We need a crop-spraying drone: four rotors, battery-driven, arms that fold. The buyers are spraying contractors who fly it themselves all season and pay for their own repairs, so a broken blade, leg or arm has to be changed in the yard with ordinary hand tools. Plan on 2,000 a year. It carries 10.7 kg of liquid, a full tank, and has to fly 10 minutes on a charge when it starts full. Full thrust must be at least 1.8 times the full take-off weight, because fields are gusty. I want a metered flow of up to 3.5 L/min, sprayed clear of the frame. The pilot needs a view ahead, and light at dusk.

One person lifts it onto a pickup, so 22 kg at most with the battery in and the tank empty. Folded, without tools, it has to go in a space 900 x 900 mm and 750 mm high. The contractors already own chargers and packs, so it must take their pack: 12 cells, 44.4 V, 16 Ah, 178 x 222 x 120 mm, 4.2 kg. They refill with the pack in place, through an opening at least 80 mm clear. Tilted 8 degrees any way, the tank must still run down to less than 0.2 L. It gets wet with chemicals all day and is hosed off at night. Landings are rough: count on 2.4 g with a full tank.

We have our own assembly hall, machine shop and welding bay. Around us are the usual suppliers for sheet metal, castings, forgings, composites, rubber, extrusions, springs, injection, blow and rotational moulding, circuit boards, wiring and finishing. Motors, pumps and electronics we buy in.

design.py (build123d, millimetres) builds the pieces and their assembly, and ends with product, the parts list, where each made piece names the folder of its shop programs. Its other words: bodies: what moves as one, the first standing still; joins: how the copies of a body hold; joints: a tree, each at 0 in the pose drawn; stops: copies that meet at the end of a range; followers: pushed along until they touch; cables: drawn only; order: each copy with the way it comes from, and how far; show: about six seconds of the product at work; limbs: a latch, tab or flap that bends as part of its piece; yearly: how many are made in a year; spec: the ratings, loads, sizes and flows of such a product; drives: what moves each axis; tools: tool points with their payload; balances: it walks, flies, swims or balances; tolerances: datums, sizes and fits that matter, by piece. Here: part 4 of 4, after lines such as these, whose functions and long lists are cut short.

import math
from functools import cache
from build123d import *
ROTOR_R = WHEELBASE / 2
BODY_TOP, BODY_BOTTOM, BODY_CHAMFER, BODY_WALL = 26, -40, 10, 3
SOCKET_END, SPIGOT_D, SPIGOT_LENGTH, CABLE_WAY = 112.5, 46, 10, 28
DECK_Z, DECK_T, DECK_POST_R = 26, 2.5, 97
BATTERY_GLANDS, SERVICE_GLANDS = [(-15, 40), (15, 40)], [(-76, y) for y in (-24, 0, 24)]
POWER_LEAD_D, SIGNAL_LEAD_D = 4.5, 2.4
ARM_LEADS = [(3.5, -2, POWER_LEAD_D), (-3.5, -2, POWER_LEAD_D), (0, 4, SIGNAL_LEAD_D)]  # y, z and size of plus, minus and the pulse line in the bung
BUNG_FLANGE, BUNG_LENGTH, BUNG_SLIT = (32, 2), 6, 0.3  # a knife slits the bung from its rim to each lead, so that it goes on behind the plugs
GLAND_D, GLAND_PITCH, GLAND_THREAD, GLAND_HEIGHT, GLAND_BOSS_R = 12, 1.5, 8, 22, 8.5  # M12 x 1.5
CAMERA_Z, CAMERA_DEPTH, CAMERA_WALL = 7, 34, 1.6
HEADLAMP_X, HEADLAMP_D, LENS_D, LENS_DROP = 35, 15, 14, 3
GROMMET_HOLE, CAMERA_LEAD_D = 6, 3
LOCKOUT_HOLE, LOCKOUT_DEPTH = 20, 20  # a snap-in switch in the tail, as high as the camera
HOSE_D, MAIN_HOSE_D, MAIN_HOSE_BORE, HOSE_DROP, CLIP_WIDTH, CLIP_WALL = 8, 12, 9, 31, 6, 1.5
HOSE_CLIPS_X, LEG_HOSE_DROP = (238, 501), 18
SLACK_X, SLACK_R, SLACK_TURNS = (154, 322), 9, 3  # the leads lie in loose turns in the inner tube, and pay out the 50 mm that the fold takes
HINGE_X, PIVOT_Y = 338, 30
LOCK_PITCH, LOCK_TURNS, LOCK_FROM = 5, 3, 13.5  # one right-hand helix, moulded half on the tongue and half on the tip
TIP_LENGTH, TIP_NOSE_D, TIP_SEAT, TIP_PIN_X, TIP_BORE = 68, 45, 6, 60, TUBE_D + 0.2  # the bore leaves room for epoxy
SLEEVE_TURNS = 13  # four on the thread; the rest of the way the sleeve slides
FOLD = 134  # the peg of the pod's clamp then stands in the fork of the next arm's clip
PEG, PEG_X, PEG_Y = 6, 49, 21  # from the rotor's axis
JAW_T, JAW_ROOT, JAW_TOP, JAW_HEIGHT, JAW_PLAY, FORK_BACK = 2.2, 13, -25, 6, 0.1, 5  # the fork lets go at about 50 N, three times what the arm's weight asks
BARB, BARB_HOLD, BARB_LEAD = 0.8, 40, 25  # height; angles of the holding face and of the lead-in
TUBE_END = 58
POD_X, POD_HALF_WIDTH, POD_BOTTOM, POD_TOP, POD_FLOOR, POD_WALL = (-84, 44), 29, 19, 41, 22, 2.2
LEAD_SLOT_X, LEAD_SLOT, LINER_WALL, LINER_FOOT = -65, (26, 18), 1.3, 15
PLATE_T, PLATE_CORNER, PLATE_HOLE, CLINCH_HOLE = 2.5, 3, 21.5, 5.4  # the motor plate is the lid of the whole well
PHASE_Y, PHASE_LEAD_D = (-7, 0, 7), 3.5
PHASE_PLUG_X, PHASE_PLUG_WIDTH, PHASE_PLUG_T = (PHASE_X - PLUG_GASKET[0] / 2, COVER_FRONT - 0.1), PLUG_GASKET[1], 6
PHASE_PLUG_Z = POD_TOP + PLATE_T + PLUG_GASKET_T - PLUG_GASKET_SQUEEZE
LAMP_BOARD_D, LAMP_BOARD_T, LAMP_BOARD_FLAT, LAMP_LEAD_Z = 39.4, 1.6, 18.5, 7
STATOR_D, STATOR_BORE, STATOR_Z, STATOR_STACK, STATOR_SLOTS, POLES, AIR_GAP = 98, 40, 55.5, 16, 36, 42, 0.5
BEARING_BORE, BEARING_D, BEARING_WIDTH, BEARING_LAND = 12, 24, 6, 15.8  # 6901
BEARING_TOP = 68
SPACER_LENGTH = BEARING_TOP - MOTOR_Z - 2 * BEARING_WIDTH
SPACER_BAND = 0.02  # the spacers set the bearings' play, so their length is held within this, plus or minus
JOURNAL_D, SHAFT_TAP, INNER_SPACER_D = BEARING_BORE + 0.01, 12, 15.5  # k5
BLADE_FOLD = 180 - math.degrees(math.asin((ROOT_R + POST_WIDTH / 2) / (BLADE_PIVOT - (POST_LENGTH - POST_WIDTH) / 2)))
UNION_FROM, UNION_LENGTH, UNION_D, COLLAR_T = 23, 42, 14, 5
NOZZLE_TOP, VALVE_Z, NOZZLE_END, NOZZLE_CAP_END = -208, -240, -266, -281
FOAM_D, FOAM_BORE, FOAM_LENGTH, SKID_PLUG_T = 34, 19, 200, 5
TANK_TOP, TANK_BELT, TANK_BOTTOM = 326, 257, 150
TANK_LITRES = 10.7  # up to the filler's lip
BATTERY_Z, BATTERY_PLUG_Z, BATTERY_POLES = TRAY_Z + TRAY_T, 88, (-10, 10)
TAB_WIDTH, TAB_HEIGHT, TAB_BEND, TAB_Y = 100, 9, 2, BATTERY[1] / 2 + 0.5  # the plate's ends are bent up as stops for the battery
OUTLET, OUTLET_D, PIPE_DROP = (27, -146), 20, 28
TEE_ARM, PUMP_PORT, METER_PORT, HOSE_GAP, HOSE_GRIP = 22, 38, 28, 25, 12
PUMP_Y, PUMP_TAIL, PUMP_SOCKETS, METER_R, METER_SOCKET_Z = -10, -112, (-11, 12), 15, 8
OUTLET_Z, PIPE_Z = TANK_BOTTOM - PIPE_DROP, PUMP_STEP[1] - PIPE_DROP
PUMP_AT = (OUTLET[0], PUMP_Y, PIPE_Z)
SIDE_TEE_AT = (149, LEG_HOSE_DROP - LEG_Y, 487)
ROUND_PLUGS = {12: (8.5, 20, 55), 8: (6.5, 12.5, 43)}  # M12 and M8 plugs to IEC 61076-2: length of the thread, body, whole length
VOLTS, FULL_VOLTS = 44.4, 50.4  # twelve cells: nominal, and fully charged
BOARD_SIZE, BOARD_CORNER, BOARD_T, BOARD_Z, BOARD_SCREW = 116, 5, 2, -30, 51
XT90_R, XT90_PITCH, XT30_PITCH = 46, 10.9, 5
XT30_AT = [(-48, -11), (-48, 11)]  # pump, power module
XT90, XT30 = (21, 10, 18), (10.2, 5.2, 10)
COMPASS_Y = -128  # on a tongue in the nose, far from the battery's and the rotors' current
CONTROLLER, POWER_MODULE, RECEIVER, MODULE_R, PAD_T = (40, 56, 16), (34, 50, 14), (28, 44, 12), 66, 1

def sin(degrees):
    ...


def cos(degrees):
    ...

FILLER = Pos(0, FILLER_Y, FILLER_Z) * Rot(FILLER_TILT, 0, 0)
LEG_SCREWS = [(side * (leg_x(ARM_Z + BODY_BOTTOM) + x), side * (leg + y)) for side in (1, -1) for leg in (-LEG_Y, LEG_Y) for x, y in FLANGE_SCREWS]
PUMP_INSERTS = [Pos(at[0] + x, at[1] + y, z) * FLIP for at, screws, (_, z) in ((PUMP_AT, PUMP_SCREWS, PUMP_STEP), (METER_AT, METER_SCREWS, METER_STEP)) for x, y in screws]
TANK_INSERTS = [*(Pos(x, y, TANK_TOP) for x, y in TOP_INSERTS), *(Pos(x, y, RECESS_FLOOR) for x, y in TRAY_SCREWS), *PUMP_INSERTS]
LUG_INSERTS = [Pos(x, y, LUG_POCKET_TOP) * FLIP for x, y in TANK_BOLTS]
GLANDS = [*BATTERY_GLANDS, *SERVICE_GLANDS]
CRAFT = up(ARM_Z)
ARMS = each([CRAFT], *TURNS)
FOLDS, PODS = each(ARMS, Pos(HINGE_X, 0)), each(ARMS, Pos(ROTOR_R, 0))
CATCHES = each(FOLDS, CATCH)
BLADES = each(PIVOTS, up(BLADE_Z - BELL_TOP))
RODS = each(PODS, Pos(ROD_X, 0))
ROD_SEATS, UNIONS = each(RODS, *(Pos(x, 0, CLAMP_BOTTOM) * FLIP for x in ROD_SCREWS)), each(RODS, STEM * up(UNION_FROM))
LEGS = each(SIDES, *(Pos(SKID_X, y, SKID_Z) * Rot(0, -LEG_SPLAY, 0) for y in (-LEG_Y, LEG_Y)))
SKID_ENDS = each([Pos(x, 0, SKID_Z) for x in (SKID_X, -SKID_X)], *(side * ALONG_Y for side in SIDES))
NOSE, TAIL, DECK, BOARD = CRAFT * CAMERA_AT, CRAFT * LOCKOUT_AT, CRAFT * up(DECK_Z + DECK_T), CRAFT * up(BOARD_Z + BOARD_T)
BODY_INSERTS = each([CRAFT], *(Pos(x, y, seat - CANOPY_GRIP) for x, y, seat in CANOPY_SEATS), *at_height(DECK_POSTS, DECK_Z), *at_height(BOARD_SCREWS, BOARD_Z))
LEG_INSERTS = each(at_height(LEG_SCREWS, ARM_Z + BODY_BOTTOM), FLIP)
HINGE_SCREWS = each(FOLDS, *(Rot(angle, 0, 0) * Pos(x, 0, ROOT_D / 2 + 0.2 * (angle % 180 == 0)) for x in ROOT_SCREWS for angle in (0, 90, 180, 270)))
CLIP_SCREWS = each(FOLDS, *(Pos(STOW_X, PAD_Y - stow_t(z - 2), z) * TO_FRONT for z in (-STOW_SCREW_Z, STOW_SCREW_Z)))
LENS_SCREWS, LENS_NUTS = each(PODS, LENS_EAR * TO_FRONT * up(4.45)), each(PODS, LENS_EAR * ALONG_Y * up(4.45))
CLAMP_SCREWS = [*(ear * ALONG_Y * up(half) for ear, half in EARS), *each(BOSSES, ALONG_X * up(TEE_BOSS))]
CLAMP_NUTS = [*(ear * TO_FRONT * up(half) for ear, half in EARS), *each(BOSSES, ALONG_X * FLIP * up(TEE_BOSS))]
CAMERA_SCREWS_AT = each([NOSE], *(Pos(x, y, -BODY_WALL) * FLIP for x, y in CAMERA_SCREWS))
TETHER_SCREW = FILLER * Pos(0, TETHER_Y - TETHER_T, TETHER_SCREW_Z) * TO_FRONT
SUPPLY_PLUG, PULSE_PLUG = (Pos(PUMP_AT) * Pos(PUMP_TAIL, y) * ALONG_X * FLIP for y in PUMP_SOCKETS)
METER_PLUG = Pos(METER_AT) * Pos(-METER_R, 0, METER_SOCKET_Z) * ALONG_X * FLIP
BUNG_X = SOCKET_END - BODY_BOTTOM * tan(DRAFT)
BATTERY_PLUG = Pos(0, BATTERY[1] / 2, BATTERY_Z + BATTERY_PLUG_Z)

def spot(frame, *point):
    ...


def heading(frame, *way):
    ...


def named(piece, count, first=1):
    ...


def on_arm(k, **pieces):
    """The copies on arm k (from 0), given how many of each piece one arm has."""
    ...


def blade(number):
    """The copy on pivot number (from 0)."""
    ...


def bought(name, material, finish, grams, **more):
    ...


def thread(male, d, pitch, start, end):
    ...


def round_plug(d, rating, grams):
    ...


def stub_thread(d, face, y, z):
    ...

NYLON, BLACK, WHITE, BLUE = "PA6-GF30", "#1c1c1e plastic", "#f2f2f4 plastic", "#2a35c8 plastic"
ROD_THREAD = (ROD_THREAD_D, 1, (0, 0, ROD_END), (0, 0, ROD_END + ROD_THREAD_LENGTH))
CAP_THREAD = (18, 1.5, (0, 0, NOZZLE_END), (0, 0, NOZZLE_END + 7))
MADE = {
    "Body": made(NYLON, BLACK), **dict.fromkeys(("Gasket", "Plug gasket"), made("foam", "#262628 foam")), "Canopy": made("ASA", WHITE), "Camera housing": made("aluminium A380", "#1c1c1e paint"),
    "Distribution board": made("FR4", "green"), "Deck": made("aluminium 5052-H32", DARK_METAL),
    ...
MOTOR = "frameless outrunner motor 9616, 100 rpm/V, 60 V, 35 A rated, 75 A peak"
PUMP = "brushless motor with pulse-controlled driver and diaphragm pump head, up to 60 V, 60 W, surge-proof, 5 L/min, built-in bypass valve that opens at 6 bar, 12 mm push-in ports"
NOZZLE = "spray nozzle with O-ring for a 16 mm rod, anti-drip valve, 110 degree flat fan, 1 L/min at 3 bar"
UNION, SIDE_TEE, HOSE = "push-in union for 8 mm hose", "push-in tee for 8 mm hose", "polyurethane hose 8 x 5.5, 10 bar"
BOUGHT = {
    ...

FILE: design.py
    "Hinge washer": bought("plastic washer M8, 8.4 x 16 x 1, thin, nylon", "pa66", BLACK, 0.2),
    "Blade washer": bought("flat washer 17 x 28 x 3, carbon-filled ptfe", "ptfe", "#3a3a3c plastic", 2.4),
    "Tube pin": bought("grooved pin ISO 8740 4 x 45, stainless", "stainless steel", "steel", 4.4),
    "Saddle pin": bought("grooved pin ISO 8740 3 x 45, stainless", "stainless steel", "steel", 2.5),
    "Vent valve": bought("duckbill check valve 6.4 with an 8.4 flange, FKM, opens at 5 mbar, 5 L/min of air", "rubber FKM", "black rubber", 0.3),
    "Camera grommet": bought("push-in rubber grommet for a 6 mm hole and a 3 mm cable, 3 mm panel", "rubber", "black rubber", 0.2),
    "Lockout switch": bought("round on-off rocker switch, sealed to IP65, snap-in for a 20 mm hole and a 3 mm panel, with lead", "nylon", BLACK, 10),
    "Outer tube": bought("woven carbon tube 40 x 37, cut and drilled to order", "carbon fibre composite", "#2a2a2c plastic", 118),
    "Stator": bought(MOTOR, "laminated silicon steel and copper", "#3a2a22 paint", 410), "Magnet ring": bought(MOTOR, "neodymium magnets", "nickel", 95),
    "Speed controller": bought("potted sensorless speed controller, up to 60 V, 80 A, with 100 V switches, set limits of current and speed, a stop when pulses fail, and sockets for the motor and a 12 V lamp", "potted circuit board", BLACK, 85),
    "Phase plug": bought("overmoulded right-angle motor plug, three 4 mm bullets, 80 A", "nylon and brass", BLACK, 7),
    "Camera": bought("FPV camera module 12 V 2 W, in a metal case", "aluminium and glass", "#101014 plastic", 12), "Headlamp": bought("LED lamp 12 V 3 W, 15 mm lens", "aluminium and acrylic", "#f0eec0 plastic", 8),
    "Flight controller": bought("flight controller with gyroscopes, accelerometers and barometer, set limits of height, speed and place, and an input that bars its pulses until a switch closes, 5 V 3 W", "cased circuit board", "#9a9ca0 paint", 60),
    "Power module": bought("power module up to 100 V to 12 V 3 A and 5 V 3 A, with voltage sensing", "cased circuit board", "#9a9ca0 paint", 45),
    "Radio receiver": bought("2.4 GHz air unit: control receiver and video transmitter with a switched lamp output, 12 V 5 W", "cased circuit board", BLACK, 30),
    "Satellite receiver": bought("GNSS receiver with compass, 5 V 1 W", "cased circuit board", BLACK, 35),
    "Arm socket": bought("XT90 board socket, 90 A", "nylon and brass", "yellow plastic", 7), "Arm plug": bought("XT90 cable plug, 90 A", "nylon and brass", "yellow plastic", 7),
    "Service socket": bought("XT30 board socket, 15 A", "nylon and brass", "yellow plastic", 1), "Service plug": bought("XT30 cable plug, 15 A", "nylon and brass", "yellow plastic", 1),
    "Battery": bought("lithium polymer battery 12S 44.4 V 16 Ah 20 C in a hard plastic case, with protection board and thermistor", "cased cells", "#19191b plastic", 4200),
    "Battery plug": bought("anti-spark battery plug 60 V, 180 A, 300 A in bursts", "nylon and brass", BLACK, 30),
    "Battery strap": bought("hook-and-loop strap 25 x 2", "fabric", "black fabric", 20, flexible=True),
    "Pump plug": round_plug(12, "250 V, 4 A", 22), "Signal plug": round_plug(8, "60 V, 3 A", 6),
    "Pump": bought(PUMP, "plastic and aluminium", BLACK, 290, threads=[stub_thread(d, PUMP_TAIL, y, 0) for d, y in zip(ROUND_PLUGS, PUMP_SOCKETS)]), "Pump rotor": bought(PUMP, "steel and magnets", "steel", 90),
    "Flow meter": bought("turbine flow meter 0.2 to 6 L/min, 5 V, 12 mm push-in ports", "acetal", BLACK, 45, threads=[stub_thread(8, -METER_R, 0, METER_SOCKET_Z)]),
    "Outlet": bought("spin-weld tank outlet for a 20 mm hole, with screw-out strainer and 12 mm push-in elbow", "HDPE", BLACK, 18),
    "Main tee": bought("push-in tee 8-12-8", "acetal", BLACK, 9), "Side tee": bought(SIDE_TEE, "acetal", BLACK, 8), "Tee collar": bought(SIDE_TEE, "acetal", BLUE, 0.4),
    "Union": bought(UNION, "acetal", BLACK, 6), "Union collar": bought(UNION, "acetal", BLUE, 0.4),
    **{name: bought("polyurethane hose 12 x 9, 10 bar", "polyurethane", "clear", grams, flexible=True, tube=MAIN_HOSE_D) for name, grams in (("Main hose", 3), ("Suction hose", 7))},
    **dict.fromkeys(("Right riser", "Left riser"), bought(HOSE, "polyurethane", "clear", 18, flexible=True, tube=HOSE_D)),
    "Nozzle body": bought(NOZZLE, "acetal", BLACK, 24, threads=[thread(True, 22, 1.5, (-26, 0, VALVE_Z), (-18, 0, VALVE_Z)), thread(True, *CAP_THREAD), thread(True, *ROD_THREAD)]),
    "Valve knob": bought(NOZZLE, "acetal", BLACK, 9, threads=[thread(False, 22, 1.5, (-18, 0, 0), (-26, 0, 0))]),
    "Nozzle cap": bought(NOZZLE, "acetal", "#1fb41f plastic", 7, threads=[thread(False, *CAP_THREAD)]), "Nozzle tip": bought(NOZZLE, "acetal", "#1fb41f plastic", 2),
}

bodies = {"frame": ["Body-1"], "pump rotor": ["Pump rotor-1"]}
joints = [{"name": "pump", "type": "hinge", "on": "frame", "moves": "pump rotor", "at": list(PUMP_AT), "axis": [1, 0, 0]}]
drives = [{"joint": "pump", "by": ["Pump-1", "Pump rotor-1"], "rated": 0.15, "peak": 0.4, "speed": 3600 * 6}]
stops, limbs, followers = [], [], []
# The neck and the outlet are spin-welded; the gaskets and the avionics' pads are self-adhesive.
# Lamps and camera bear on the inside of the housing's front, and are bedded there in heat-conducting epoxy for 120 C.
joins = [
    *([copy, "Body-1", "press"] for copy in (*named("Body insert", len(BODY_INSERTS)), *named("Leg insert", len(LEG_INSERTS)))),
    *([copy, "Tank-1", "press"] for copy in (*named("Tank insert", len(TANK_INSERTS)), *named("Lug insert", 4))),
    *([copy, "Camera housing-1", "glue"] for copy in ("Camera-1", *named("Headlamp", 2))),
    *([copy, "Distribution board-1", "solder"] for copy in (*named("Arm socket", 4), *named("Service socket", 2))),
    *([plug, socket, "press"] for kind, count in (("Arm", 4), ("Service", 2)) for plug, socket in zip(named(f"{kind} plug", count), named(f"{kind} socket", count))),
    *([f"{unit}-1", "Deck-1", "glue"] for unit in ("Flight controller", "Power module", "Radio receiver", "Satellite receiver")),
    ["Filler neck-1", "Tank-1", "weld"], ["Outlet-1", "Tank-1", "weld"], ["Vent-1", "Filler cap-1", "snap"], ["Vent valve-1", "Vent-1", "press"], ["Tether collar-1", "Filler neck-1", "snap"],
    ["Cap seal-1", "Filler cap-1", "press"], ["Gasket-1", "Body-1", "glue"], ["Battery plug-1", "Battery-1", "press"],
    *([strap, "Battery-1", "tie"] for strap in named("Battery strap", 2)), ["Camera grommet-1", "Body-1", "snap"], ["Lockout switch-1", "Body-1", "snap"],
    *([hose, f"{port}-1", "press"] for hose, *ports in (("Suction hose-1", "Outlet", "Pump"), ("Main hose-1", "Pump", "Flow meter"), ("Main hose-2", "Flow meter", "Main tee")) for port in ports),
    *([bung, "Body-1", "press"] for bung in named("Cable bung", 4)),
    *([f"{side} riser-1", tee, "press"] for k, side in ((1, "Right"), (2, "Left")) for tee in ("Main tee-1", f"Side tee-{k}")),
    ["Leg clip-1", "Leg-1", "press"], ["Leg clip-2", "Leg-4", "press"],
]
for k, (fold, pod) in enumerate(zip(FOLDS, PODS)):
    n, skid, clip = k + 1, f"Skid-{k // 2 + 1}", f"Stowage clip-{(k + 1) % 4 + 1}"
    arm, rotor, sleeve = f"arm {n}", f"rotor {n}", f"sleeve {n}"
    bodies[arm] = [f"Arm clip-{n + 4}", *on_arm(
        k, Hinge_tip=1, Outer_tube=1, Tube_pin=1, Pod_base=1, Saddle_pin=2, Pod_clamp=1, Pod_screw=4, Lead_liner=1, Speed_controller=1, Plug_gasket=1, Phase_plug=1, Pod_cover=1, Cover_screw=2, Lamp_board=1, Lamp_lens=1,
        Lens_screw=1, Lens_nut=1, Motor_plate=1, Clinch_nut=4, Stator_carrier=1, Carrier_screw=4, Stator=1, Bearing_outer_ring=2, Outer_spacer=1,
        Rod_root=1, Rod_spacer=2, Rod_washer=2, Rod_screw=2, Nozzle_rod=1, Rod_plug=1, Rod_stem=1, Union=1, Union_collar=2, Nozzle_body=1, Valve_knob=1, Nozzle_tip=1, Nozzle_cap=1)]
    bodies[sleeve] = on_arm(k, Lock_sleeve=1)
    bodies[rotor] = on_arm(k, Motor_shaft=1, Bearing_inner_ring=2, Inner_spacer=2, Shaft_washer=1, Shaft_screw=1, Bell_cap=1, Flux_ring=1, Magnet_ring=1,
                           Hub=1, Hub_screw=4, Blade_bush=2, Blade_washer=4, Hub_plate=1, Blade_bolt=2)
    joints += [
        {"name": f"fold {n}", "type": "hinge", "on": "frame", "moves": arm, "at": spot(fold, 0, PIVOT_Y, 0), "axis": [0, 0, 1], "range": [0, FOLD],
         "after": {sleeve: 360 * SLEEVE_TURNS}, "holds_by": [f"Hinge washer-{2 * n}", f"Hinge tip-{n}"]},
        {"name": sleeve, "type": "screw", "on": arm, "moves": sleeve, "at": spot(fold, 0, 0, 0), "axis": heading(fold, 1, 0, 0), "pitch": LOCK_PITCH,
         "range": [0, 360 * SLEEVE_TURNS], "comes_out": True},
        {"name": rotor, "type": "hinge", "on": arm, "moves": rotor, "at": spot(pod, 0, 0, BEARING_TOP), "axis": [0, 0, (-1) ** k]}]
    drives.append({"joint": rotor, "by": [f"Stator-{n}", f"Magnet ring-{n}"], "rated": 3.3, "peak": 7, "speed": 4000 * 6})
    stops += [{"joint": f"fold {n}", "at": 0, "between": [f"Hinge tip-{n}", f"Hinge root-{n}"]},
              {"joint": f"fold {n}", "at": FOLD, "between": [f"Pod clamp-{n}", clip]}, {"joint": sleeve, "at": 0, "between": [f"Lock sleeve-{n}", f"Hinge root-{n}"]}]
    for name, side in ((f"inner jaw {n}", -1), (f"outer jaw {n}", 1)):
        inner, outer = sorted(side * u for u in (PEG / 2 - BARB - 0.2, PEG / 2 + JAW_T + 1))
        limbs.append({"name": name, "of": clip, "box": [[inner, -2 * PEG, JAW_TOP - JAW_HEIGHT - 1], [outer, JAW_ROOT - 1, JAW_TOP + 1]],
                      "at": spot(CATCHES[n % 4], side * (PEG + JAW_T) / 2, JAW_ROOT - 1, JAW_TOP), "axis": [0, 0, side], "range": [0, 4]})
        followers.append({"joint": name, "between": [clip, f"Pod clamp-{n}"], "toward": -1})
    for number in (2 * k, 2 * k + 1):
        name = f"blade {number + 1}"
        bodies[name] = [blade(number)]
        joints.append({"name": name, "type": "hinge", "on": rotor, "moves": name, "at": spot(BLADES[number], 0, 0, 0), "axis": [0, 0, 1],
                       "range": [-BLADE_FOLD, BLADE_FOLD], "holds_by": [f"Blade washer-{2 * number + 2}", blade(number)]})
        stops += [{"joint": name, "at": end, "between": [blade(number), f"Hub-{n}"]} for end in (-BLADE_FOLD, BLADE_FOLD)]
    joins += [[f"{a}-{n}", f"{b}-{n}", how] for a, b, how in (
        ("Root seal", "Inner tube", "press"), ("Arm clip", "Inner tube", "press"), ("Outer tube", "Hinge tip", "glue"), ("Tube pin", "Hinge tip", "press"),
        ("Pod base", "Outer tube", "clamp"), ("Pod clamp", "Outer tube", "clamp"), ("Lamp lens", "Outer tube", "clamp"), ("Speed controller", "Pod base", "glue"),
        ("Lead liner", "Pod base", "press"), ("Plug gasket", "Motor plate", "glue"), ("Phase plug", "Speed controller", "press"),
        ("Stator", "Stator carrier", "glue"), ("Motor shaft", "Bell cap", "press"), ("Flux ring", "Bell cap", "press"), ("Magnet ring", "Flux ring", "glue"),
        ("Nozzle rod", "Rod root", "press"), ("Rod plug", "Rod root", "press"), ("Rod plug", "Nozzle rod", "weld"), ("Rod stem", "Nozzle rod", "weld"),  # TIG
        ("Union", "Rod stem", "press"), ("Leg socket", "Leg", "clamp"), ("Tank clamp", "Leg", "clamp"))]
    joins += [[f"Arm clip-{n + 4}", f"Outer tube-{n}", "press"], [f"Skid sleeve-{n}", skid, "press"], [f"Skid plug-{n}", skid, "press"],
              *([nut, f"Motor plate-{n}", "press"] for nut in on_arm(k, Clinch_nut=4)), *([pin, f"Pod base-{n}", "press"] for pin in on_arm(k, Saddle_pin=2)),
              *([bearing, f"Stator carrier-{n}", "press"] for bearing in on_arm(k, Bearing_outer_ring=2)),
              *([bearing, f"Motor shaft-{n}", "press"] for bearing in on_arm(k, Bearing_inner_ring=2)),
              [f"Skid tee-{n}", f"Leg-{n}", "clamp"], [f"Skid tee-{n}", skid, "clamp"]]

# Rails
#   44.4 V from the battery, 50.4 V when full; 80 A in loaded hover and 260 A in bursts: anti-spark plug (the isolator), two 8 AWG leads, distribution board.
#     Every unit on this rail works up to 60 V, and bears the 87 V to which the board's clamp holds a surge.
#     The rotors have no fuse, which could blow in flight; the battery's protection board cuts off a short circuit.
#     Each rotor: 20 A in hover, 75 A at its peak, through an XT90 and a pair of 12 AWG leads to its speed controller; a plug and three 14 AWG phase leads to the stator.
#       The controller caps the speed at 4000 rpm; with the blades on, its limit of 75 A holds the rotor to 3400 rpm and 157 N of thrust, even on a full pack.
#     Pump: 1.4 A, through a 5 A fuse, an XT30, a two-core lead and an M12 plug to its own driver.
#     Power module: 0.6 A, through a 3 A fuse, an XT30 and a two-core lead.
#   12 V, 3 A from the power module: the radio's air unit, and from there camera and headlamps, by the camera lead.
#   12 V from each speed controller: its lamp board, by a two-core lead that unplugs at the controller.
#   5 V, 3 A from the power module: flight controller, and from there the satellite receiver and the flow meter.
# Signals: the flight controller sends a pulse line to each speed controller and to the pump's driver, which stands still without pulses,
#   and counts the flow meter's pulses. The camera lead brings the video back to the air unit, which sends it to the pilot.
# The motors have no brake or encoder. There is no stop button: the radio disarms motors and pump, the lock-out switch in the tail keeps the flight controller from starting its pulses while it is open, but is not heeded in flight,
#   and pulling the plug cuts all power.
# The battery's leads are soldered to the board on the bench and go down through their glands; every plug there is fitted after its lead has passed its gland.
# An arm's plugs pass the cable way with their leads, and the slit bung then closes round these.
# The distribution board and the lamp boards are lacquered once their leads are on
RED, LEAD = "#b01818 rubber", "black rubber"
OUTWARD, UPWARD, DOWNWARD, FORWARD, BACKWARD = (1, 0, 0), (0, 0, 1), (0, 0, -1), (0, -1, 0), (0, 1, 0)


def via(body, frame, *stations):
    return [[body, spot(frame, *point), heading(frame, *way)] for point, way in stations]


def cable(d, finish, *runs):
    return {"d": d, "finish": finish, "through": [station for run in runs for station in run]}


def port(size, x, side, y):
    """A socket of a unit that stands at x on the deck: on its left or right half, at its front or rear end."""
    return x + side * size[0] / 4, y * (size[1] / 2 - 3), DECK_Z + DECK_T + PAD_T + size[2] / 2


def slack(lag):
    """The loose turns of a lead in the inner tube; it lags so many degrees behind the first."""
    rise = (SLACK_X[1] - SLACK_X[0]) / (4 * SLACK_TURNS)
    turns = [(SLACK_X[0] + rise * quarter, 90 * quarter - lag) for quarter in range(4 * SLACK_TURNS + 1)]
    return [((x, SLACK_R * cos(a), SLACK_R * sin(a)), (rise, -SLACK_R * math.pi / 2 * sin(a), SLACK_R * math.pi / 2 * cos(a))) for x, a in turns]


PLUG_Z, SERVICE_PLUG_Z = (BOARD_Z + BOARD_T + 1.5 * plug[2] for plug in (XT90, XT30))
cables = []
for k, (frame, fold, pod) in enumerate(zip(ARMS, FOLDS, PODS)):
    arm, right, rear = f"arm {k + 1}", 1 if k < 2 else -1, 1 if k in (1, 2) else -1

    def down_arm(y, z, lag, fold_z, slot_y):
        """Through the bung, both tubes and the fold, past the tube's pin on the pivot's side, and up through the liner to the speed controller."""
        return [*via("frame", frame, ((SOCKET_END - 4, y, z), OUTWARD), ((BUNG_X + BUNG_LENGTH, y, z), OUTWARD), *slack(lag)), *via(arm, fold, ((TIP_PIN_X, SLACK_R, fold_z), OUTWARD)),
                *via(arm, pod, ((-110, slot_y, 0), OUTWARD), ((LEAD_SLOT_X - 1, slot_y, 19), (1, 0, 1.1)), ((-46, slot_y, POD_FLOOR + 7), OUTWARD))]

    plus, minus, pulse = ARM_LEADS
    for (y, z, d), side, lag, colour in ((plus, 1, 0, RED), (minus, -1, 42, LEAD)):
        cables.append(cable(d, colour, via("frame", frame, ((XT90_R, side * XT90_PITCH / 2, PLUG_Z), UPWARD), ((XT90_R + 18, side * d / 2, PLUG_Z + 17), OUTWARD)),
                            down_arm(y, z, lag, side * d / 2, side * 5)))
    cables.append(cable(SIGNAL_LEAD_D, LEAD, via("frame", CRAFT, (port(CONTROLLER, 0, right, rear), (0, rear, 0))), via("frame", frame, ((58, 0, DECK_Z + 2), (1, 0, -0.8)), ((82, 0, 20), (1, 0, -0.5))),
                        down_arm(*pulse[:2], -36, 7.5, 1.3)))
    cables.append(cable(2, LEAD, via(arm, pod, ((-46, -1.3, POD_FLOOR + 5), (-1, 0, 0)), ((-57, -1.3, 18), DOWNWARD), ((-46, -1.3, LAMP_LEAD_Z), OUTWARD), ((TUBE_END, 0, LAMP_LEAD_Z), OUTWARD))))
    cables += [cable(PHASE_LEAD_D, LEAD, via(arm, pod, ((PHASE_PLUG_X[1], y, PHASE_PLUG_Z + PHASE_PLUG_T / 2), OUTWARD), ((-38, y, STATOR_Z - 3), (1, 0, 1)))) for y in PHASE_Y]
    tee_x, tee_y, tee_z = SIDE_TEE_AT
    cables.append(cable(HOSE_D, "clear", via("frame", Pos(), ((right * tee_x, tee_y + rear * (TEE_ARM + COLLAR_T), tee_z), (0, rear, 0)), ((right * tee_x, rear * 105, tee_z), (0, rear, 0))),
                        via("frame", frame, ((HOSE_CLIPS_X[0], 0, -HOSE_DROP), OUTWARD), ((HINGE_X - 30, 0, -HOSE_DROP - 7), OUTWARD)),
                        via(arm, frame, ((HINGE_X + 90, 0, -HOSE_DROP - 7), OUTWARD), ((HOSE_CLIPS_X[1], 0, -HOSE_DROP), OUTWARD), ((ROTOR_R - 130, 0, -HOSE_DROP), OUTWARD)),
                        via(arm, UNIONS[k], ((0, 0, UNION_LENGTH), DOWNWARD))))
for (x, y), pole, colour in zip(BATTERY_GLANDS, BATTERY_POLES, (LEAD, RED)):
    cables.append(cable(6.5, colour, via("frame", CRAFT, ((x, y, BOARD_Z), DOWNWARD), ((x, y, BODY_BOTTOM - GLAND_HEIGHT), DOWNWARD)),
                        via("frame", BATTERY_PLUG, ((x, -42, 54), BACKWARD), ((pole, 35, 56), BACKWARD), ((pole, 66, 28), DOWNWARD), ((pole, 26, 0), FORWARD), ((pole, -10, 0), FORWARD))))


def down_flank(gland, plug, d):
    """Out through a gland in the floor, clear over the battery, round the tank's left flank in its notch, and in to a round plug."""
    y, tail = gland[1] / 3, ROUND_PLUGS[d][2]
    return [*via("frame", CRAFT, ((*gland, BODY_BOTTOM + GLAND_THREAD + 4), DOWNWARD), ((*gland, BODY_BOTTOM - GLAND_HEIGHT), DOWNWARD)),
            *via("frame", Pos(), ((-108, 2 * y, 430), (-1, 0, -0.9)), ((-186, y, TANK_BELT), DOWNWARD), ((-185, y, PIPE_Z + 38), DOWNWARD)), *via("frame", plug, ((0, 0, tail), DOWNWARD))]


def from_controller(gland):
    """From the flight controller down past the deck, and under the rear arm's leads toward a gland."""
    apart = gland[1] / 5
    return via("frame", CRAFT, (port(CONTROLLER, 0, -1, 1), BACKWARD), ((-28 + apart, 56 + apart, DECK_Z), (-0.3, 0.3, -1)), ((-48, 58 + apart, -7), (-1, -0.4, -0.2)),
               ((-70 - apart, gland[1] + 16, -11), (-0.3, -1, -0.35)))


(pump_x, pump_y), (module_x, module_y) = XT30_AT
pump_gland, pulse_gland, meter_gland = SERVICE_GLANDS
cables += [
    cable(4.5, LEAD, via("frame", CRAFT, ((pump_x, pump_y, SERVICE_PLUG_Z), UPWARD), ((pump_x - 14, pump_y - 6.5, SERVICE_PLUG_Z + 15.5), (-1, -0.46, 0))), down_flank(pump_gland, SUPPLY_PLUG, 12)),
    cable(3.5, LEAD, from_controller(pulse_gland), down_flank(pulse_gland, PULSE_PLUG, 8)),
    cable(3.5, LEAD, from_controller(meter_gland), down_flank(meter_gland, METER_PLUG, 8)),
    cable(3, LEAD, via("frame", CRAFT, ((module_x, module_y, SERVICE_PLUG_Z), UPWARD), ((-47, 35, DECK_Z), (0, 0.7, 1)), ((-61, 50, DECK_Z + 9), (-1, 0, 0)), (port(POWER_MODULE, -MODULE_R, -1, 1), FORWARD))),
    cable(2.5, LEAD, via("frame", CRAFT, (port(POWER_MODULE, -MODULE_R, 1, -1), FORWARD), ((-34, -52, DECK_Z + 13), OUTWARD), (port(CONTROLLER, 0, -1, -1), BACKWARD))),
    cable(2.5, LEAD, via("frame", CRAFT, (port(POWER_MODULE, -MODULE_R, 1, 1), BACKWARD), ((-46, 52, DECK_Z + 17), (0.8, 1, 0)), ((0, 72, DECK_Z + 15), OUTWARD), (port(RECEIVER, MODULE_R, 1, 1), FORWARD))),
    cable(2.5, LEAD, via("frame", CRAFT, (port(RECEIVER, MODULE_R, -1, -1), FORWARD), ((34, -52, DECK_Z + 13), (-1, 0, 0)), (port(CONTROLLER, 0, 1, -1), BACKWARD))),
    cable(2.5, LEAD, via("frame", CRAFT, (port(CONTROLLER, 0, 1, -1), FORWARD), ((CONTROLLER[0] / 4, COMPASS_Y + 23, DECK_Z + 9), FORWARD))),
    cable(2, LEAD, via("frame", TAIL, ((0, 0, -LOCKOUT_DEPTH), DOWNWARD)), via("frame", CRAFT, ((CONTROLLER[0] / 4, 108, DECK_Z + 8), FORWARD), (port(CONTROLLER, 0, 1, 1), FORWARD))),
    cable(CAMERA_LEAD_D, LEAD, via("frame", CRAFT, (port(RECEIVER, MODULE_R, 1, -1), FORWARD), ((44, -100, DECK_Z + 3), (-0.5, -1, -0.3)), ((16, -128, 17), (-1, -1, -0.1)), ((0, -152, 9), (0, -1, -0.5))),
          via("frame", NOSE, ((0, -LENS_DROP, -6), UPWARD), ((0, -LENS_DROP, CAMERA_DEPTH - CAMERA_WALL - 16), UPWARD))),
    *(cable(1.5, LEAD, via("frame", NOSE, ((side * 5, -LENS_DROP, CAMERA_DEPTH - CAMERA_WALL - 16), DOWNWARD), ((side * 20, -2, 6), (side, 0, 0)),
                           ((side * HEADLAMP_X, 0, CAMERA_DEPTH - CAMERA_WALL - 11), UPWARD))) for side in (-1, 1)),
]


def put(what, way, travel):
    return [{"put": what if isinstance(what, list) else [what], "from": list(way), "travel": travel}]


def fit(piece, frames, way, travel, first=1):
    """One step for each direction that these copies come from; way is seen from each one's own frame."""
    steps = {}
    for number, frame in enumerate(frames, first):
        steps.setdefault(tuple(heading(frame, *way)), []).append(f"{piece}-{number}")
    return [step for direction, names in steps.items() for step in put(names, direction, travel)]


def group(name, first, *steps):
    return [{"group": name, "steps": [{"put": [first]}, *(step for more in steps for step in more)]}]


def arm_steps(k):
    n, fold = k + 1, FOLDS[k]
    out, back, across, stem = heading(fold, 1, 0, 0), heading(fold, -1, 0, 0), heading(fold, 0, 1, 0), heading(UNIONS[k], *UPWARD)
    one = lambda piece: f"{piece}-{n}"
    bearing = lambda number: [f"Bearing outer ring-{number}", f"Bearing inner ring-{number}"]
    return [
        *group(f"outer arm {n}", one("Hinge tip"), put(one("Outer tube"), out, 70), put(one("Tube pin"), UPWARD, 50),
               put(f"Hinge washer-{2 * n - 1}", UPWARD, 5), put(f"Hinge washer-{2 * n}", DOWNWARD, 5)),
        *put(f"@outer arm {n}", across, 70), *put(f"Lug washer-{2 * n - 1}", UPWARD, 10), *put(one("Hinge bolt"), UPWARD, 70),
        *put(f"Lug washer-{2 * n}", DOWNWARD, 12), *put(one("Hinge nut"), DOWNWARD, 12),
        {"put": [one("Lock sleeve")], "path": [[round(travel * v, 2) for v in out] for travel in ((LOCK_TURNS + 2) * LOCK_PITCH, 410)], "lead": LOCK_PITCH, "at": spot(fold, 0, 0, 0)},
        *put(f"Arm clip-{n + 4}", out, 280),
        *group(f"bell {n}", one("Bell cap"), put(one("Motor shaft"), UPWARD, 50), put(one("Flux ring"), DOWNWARD, 10), put(one("Magnet ring"), DOWNWARD, 25),
               put(f"Inner spacer-{2 * n}", DOWNWARD, 40)),
        *group(f"plate {n}", one("Motor plate"), put(on_arm(k, Clinch_nut=4), UPWARD, 5)),
        *group(f"motor {n}", one("Stator carrier"), put(bearing(2 * n), DOWNWARD, 30), put([one("Outer spacer"), f"Inner spacer-{2 * n - 1}"], DOWNWARD, 25),
               put(bearing(2 * n - 1), DOWNWARD, 10), put(one("Stator"), UPWARD, 25), put(f"@plate {n}", DOWNWARD, 10), put(on_arm(k, Carrier_screw=4), DOWNWARD, 15),
               put(f"@bell {n}", UPWARD, 40), put(one("Shaft washer"), DOWNWARD, 10), put(one("Shaft screw"), DOWNWARD, 15)),
        *put(one("Pod base"), UPWARD, 30), *put(on_arm(k, Saddle_pin=2), across, 50), *put(one("Lead liner"), UPWARD, 30), *put(one("Speed controller"), UPWARD, 25),
        *put(f"@motor {n}", UPWARD, 20), *put(one("Plug gasket"), UPWARD, 5), *put(one("Phase plug"), UPWARD, 12),
        *put(one("Pod clamp"), DOWNWARD, 25), *put(on_arm(k, Pod_screw=4), DOWNWARD, 65), *put(one("Pod cover"), UPWARD, 30), *put(on_arm(k, Cover_screw=2), UPWARD, 15),
        *put(one("Lamp board"), out, 10), *put(one("Lamp lens"), out, 20), *fit("Lens screw", LENS_SCREWS[k:n], UPWARD, 18, n), *fit("Lens nut", LENS_NUTS[k:n], UPWARD, 8, n),
        *group(f"nozzle {n}", one("Nozzle rod"), put(one("Rod plug"), UPWARD, 12), put(one("Rod stem"), stem, 15), put(one("Rod root"), UPWARD, 40),
               put(on_arm(k, Union=1, Union_collar=2), stem, 20), put(on_arm(k, Nozzle_body=1, Valve_knob=1, Nozzle_tip=1, Nozzle_cap=1), DOWNWARD, 20)),
        *put(f"@nozzle {n}", DOWNWARD, 20), *put(on_arm(k, Rod_spacer=2), DOWNWARD, 8), *put(on_arm(k, Rod_washer=2), DOWNWARD, 8), *put(on_arm(k, Rod_screw=2), DOWNWARD, 14)]


FILLER_UP = heading(FILLER, *UPWARD)
order = [
    {"put": ["Body-1"]}, *fit("Body insert", BODY_INSERTS, UPWARD, 10), *fit("Leg insert", LEG_INSERTS, UPWARD, 12), *put(named("Cable gland", len(GLANDS)), DOWNWARD, 12),
    *group("camera", "Camera housing-1", put(["Camera-1", *named("Headlamp", 2)], heading(NOSE, *DOWNWARD), 45)),
    *group("board", "Distribution board-1", put([*named("Arm socket", 4), *named("Service socket", 2)], UPWARD, 10)),
    *fit("Camera grommet", [NOSE], UPWARD, 8), *fit("Lockout switch", [TAIL], UPWARD, 25), *put("@board", UPWARD, 70), *put(named("Board screw", 4), UPWARD, 12),
    *put("@camera", heading(NOSE, *UPWARD), 10), *fit("Camera screw", CAMERA_SCREWS_AT, UPWARD, 14),
    *put(named("Leg socket", 4), DOWNWARD, 20), *put(named("Socket screw", len(LEG_SCREWS)), DOWNWARD, 75), *fit("Leg", LEGS, DOWNWARD, 70),
    *fit("Leg clip", LEGS[:1], DOWNWARD, 400), *fit("Leg clip", LEGS[3:], DOWNWARD, 400, 2),
    *group("cap", "Filler cap-1", put("Cap seal-1", heading(FILLER, *DOWNWARD), 25), put("Tether-1", FILLER_UP, 40), put("Vent-1", FILLER_UP, 10),
           put("Vent valve-1", heading(FILLER, *DOWNWARD), 30)),
    *group("tank", "Tank-1", fit("Tank insert", TANK_INSERTS, UPWARD, 12), fit("Lug insert", LUG_INSERTS, UPWARD, 14),
           put("Filler neck-1", FILLER_UP, 10), put("Tether collar-1", FILLER_UP, 35), put("@cap", FILLER_UP, 35), fit("Tether screw", [TETHER_SCREW], UPWARD, 14),
           put("Outlet-1", DOWNWARD, 30), put("Suction hose-1", BACKWARD, 15), put(["Pump-1", "Pump rotor-1"], BACKWARD, 15), put("Main hose-1", BACKWARD, 15),
           put("Flow meter-1", BACKWARD, 15), *(put(named(piece, len(PUMP_INSERTS)), DOWNWARD, 90) for piece in ("Pump washer", "Pump screw")), put("Main hose-2", BACKWARD, 15), put("Main tee-1", BACKWARD, 15),
           put(named("Plate spacer", 4), UPWARD, 10), put(named("Plate washer", 4), UPWARD, 10), put("Battery plate-1", UPWARD, 40), [{"put": named("Battery strap", 2), "in_place": "threaded"}],
           put(named("Plate washer", 4, 5), UPWARD, 10), put(named("Plate screw", 4), UPWARD, 18)),
    *put("@tank", DOWNWARD, 350), *fit("Tank clamp", LEGS, DOWNWARD, 300), *put(named("Tank bolt", 4), DOWNWARD, 24),
    *fit("Skid tee", LEGS, DOWNWARD, 40), *put(named("Skid", 2), BACKWARD, 400),
    *fit("Clamp screw", CLAMP_SCREWS, UPWARD, 20), *fit("Clamp nut", CLAMP_NUTS, UPWARD, 8),
    *fit("Skid sleeve", SKID_ENDS, UPWARD, FOAM_LENGTH + 5), *fit("Skid plug", SKID_ENDS, UPWARD, 18),
    *fit("Inner tube", ARMS, OUTWARD, 65), *put(named("Tube screw", 8), UPWARD, 12), *fit("Root seal", ARMS, OUTWARD, 175), *fit("Arm clip", ARMS, OUTWARD, 105),
    *fit("Hinge root", ARMS, OUTWARD, 70), *fit("Hinge screw", HINGE_SCREWS, UPWARD, 12), *fit("Stowage clip", ARMS, FORWARD, 10), *fit("Clip screw", CLIP_SCREWS, UPWARD, 14),
    *(step for k in range(4) for step in arm_steps(k)),
    {"put": ["Right riser-1", "Left riser-1"], "in_place": "threaded"}, *(step for k in range(2) for step in put(on_arm(k, Side_tee=1, Tee_collar=3), (1 - 2 * k, 0, 0), 20)),
    *fit("Pump plug", [SUPPLY_PLUG], UPWARD, 12), *fit("Signal plug", (PULSE_PLUG, METER_PLUG), UPWARD, 10), *fit("Cable bung", ARMS, (-1, 0, 0), 12),
    *put([*named("Arm plug", 4), *named("Service plug", 2)], UPWARD, 12), *put("Deck-1", UPWARD, 20), *put(named("Deck screw", 4), UPWARD, 12),
    *put(["Flight controller-1", "Power module-1", "Radio receiver-1", "Satellite receiver-1"], UPWARD, 20),
    *put("Gasket-1", UPWARD, 25), *put("Canopy-1", UPWARD, 30), *put(named("Canopy screw", 8), UPWARD, 25),
    *put(named("Hub", 4), UPWARD, 10), *put(named("Hub screw", 16), UPWARD, 25), *put(named("Blade bush", 8), UPWARD, 18),
    *put(named("Blade washer", 16)[::2], UPWARD, 18), *put([blade(number) for number in range(8)], UPWARD, 15), *put(named("Blade washer", 16)[1::2], UPWARD, 10),
    *put(named("Hub plate", 4), UPWARD, 10), *put(named("Blade bolt", 8), UPWARD, 35),
    {"put": ["Battery-1"], "path": [[0, 0, TAB_HEIGHT + 1], [0, 300, 0]]}, *put("Battery plug-1", BACKWARD, 15),
]


def all_four(joint, value):
    return {f"{joint} {n}": value for n in range(1, 5)}


def blades_at(angle):
    return {f"blade {number + 1}": angle * (-1) ** number for number in range(8)}

product = {
    "name": "Folding four-rotor crop sprayer",
    "yearly": 2000,
    "pieces": {**{name: {"folder": name.lower().replace(" ", "_"), **entry} for name, entry in MADE.items()}, **BOUGHT},
    "bodies": bodies, "joins": joins, "joints": joints, "stops": stops, "limbs": limbs, "followers": followers, "drives": drives, "cables": cables, "order": order,
    "tools": [{"on": "Tank-1", "at": [0, 0, TANK_BELT], "payload_kg": TANK_LITRES}],
    "balances": True,
    "tolerances": {spacer: {"datums": [[r, 0, 0]], "features": [{"at": [r, 0, SPACER_LENGTH], "place": SPACER_BAND}]}
                   for spacer, r in (("Inner spacer", (INNER_SPACER_D + BEARING_BORE) / 4), ("Outer spacer", (BEARING_D + PLATE_HOLE) / 4))},
    "show": [{"move": {**all_four("sleeve", 360 * SLEEVE_TURNS), **blades_at(80)}, "seconds": 0.8}, {"move": all_four("fold", 100), "seconds": 1.2},
             {"move": all_four("fold", 0), "seconds": 1.2}, {"move": {**all_four("sleeve", 0), **blades_at(0)}, "seconds": 0.8},
             {"light": True, "seconds": 0.3}, {"move": {**all_four("rotor", 1800), "pump": 2880}, "seconds": 3, "steady": True}],
    "spec": {
        "grams": 16200, "volts": VOLTS, "watts": 3250,
        # The full tank with battery and pump, 17 kg, at 2.4 g; the head of liquid in the vented tank; the pressure at which the pump's bypass opens
        "loads": [{"on": "Tank-1", "newtons": 400, "way": list(DOWNWARD)}, {"in": "Tank-1", "bar": 0.02}, {"in": "Nozzle rod-1", "bar": 6}],
        # The way from the tank to the pump, and through one rod; between them the liquid runs in bought hoses and fittings
        "flows": [{"of": "water", "bar": 0.02, "in": [*OUTLET, TANK_BOTTOM + 10], "out": [PUMP_AT[0], PUMP_AT[1] - PUMP_PORT + HOSE_GRIP + 2, PIPE_Z], "bore": 1.5},
                  {"of": "water", "bar": 6, "in": spot(UNIONS[0], 0, 0, UNION_LENGTH - 8), "out": spot(RODS[0], 0, 0, NOZZLE_END - 5), "bore": 4}]},
}
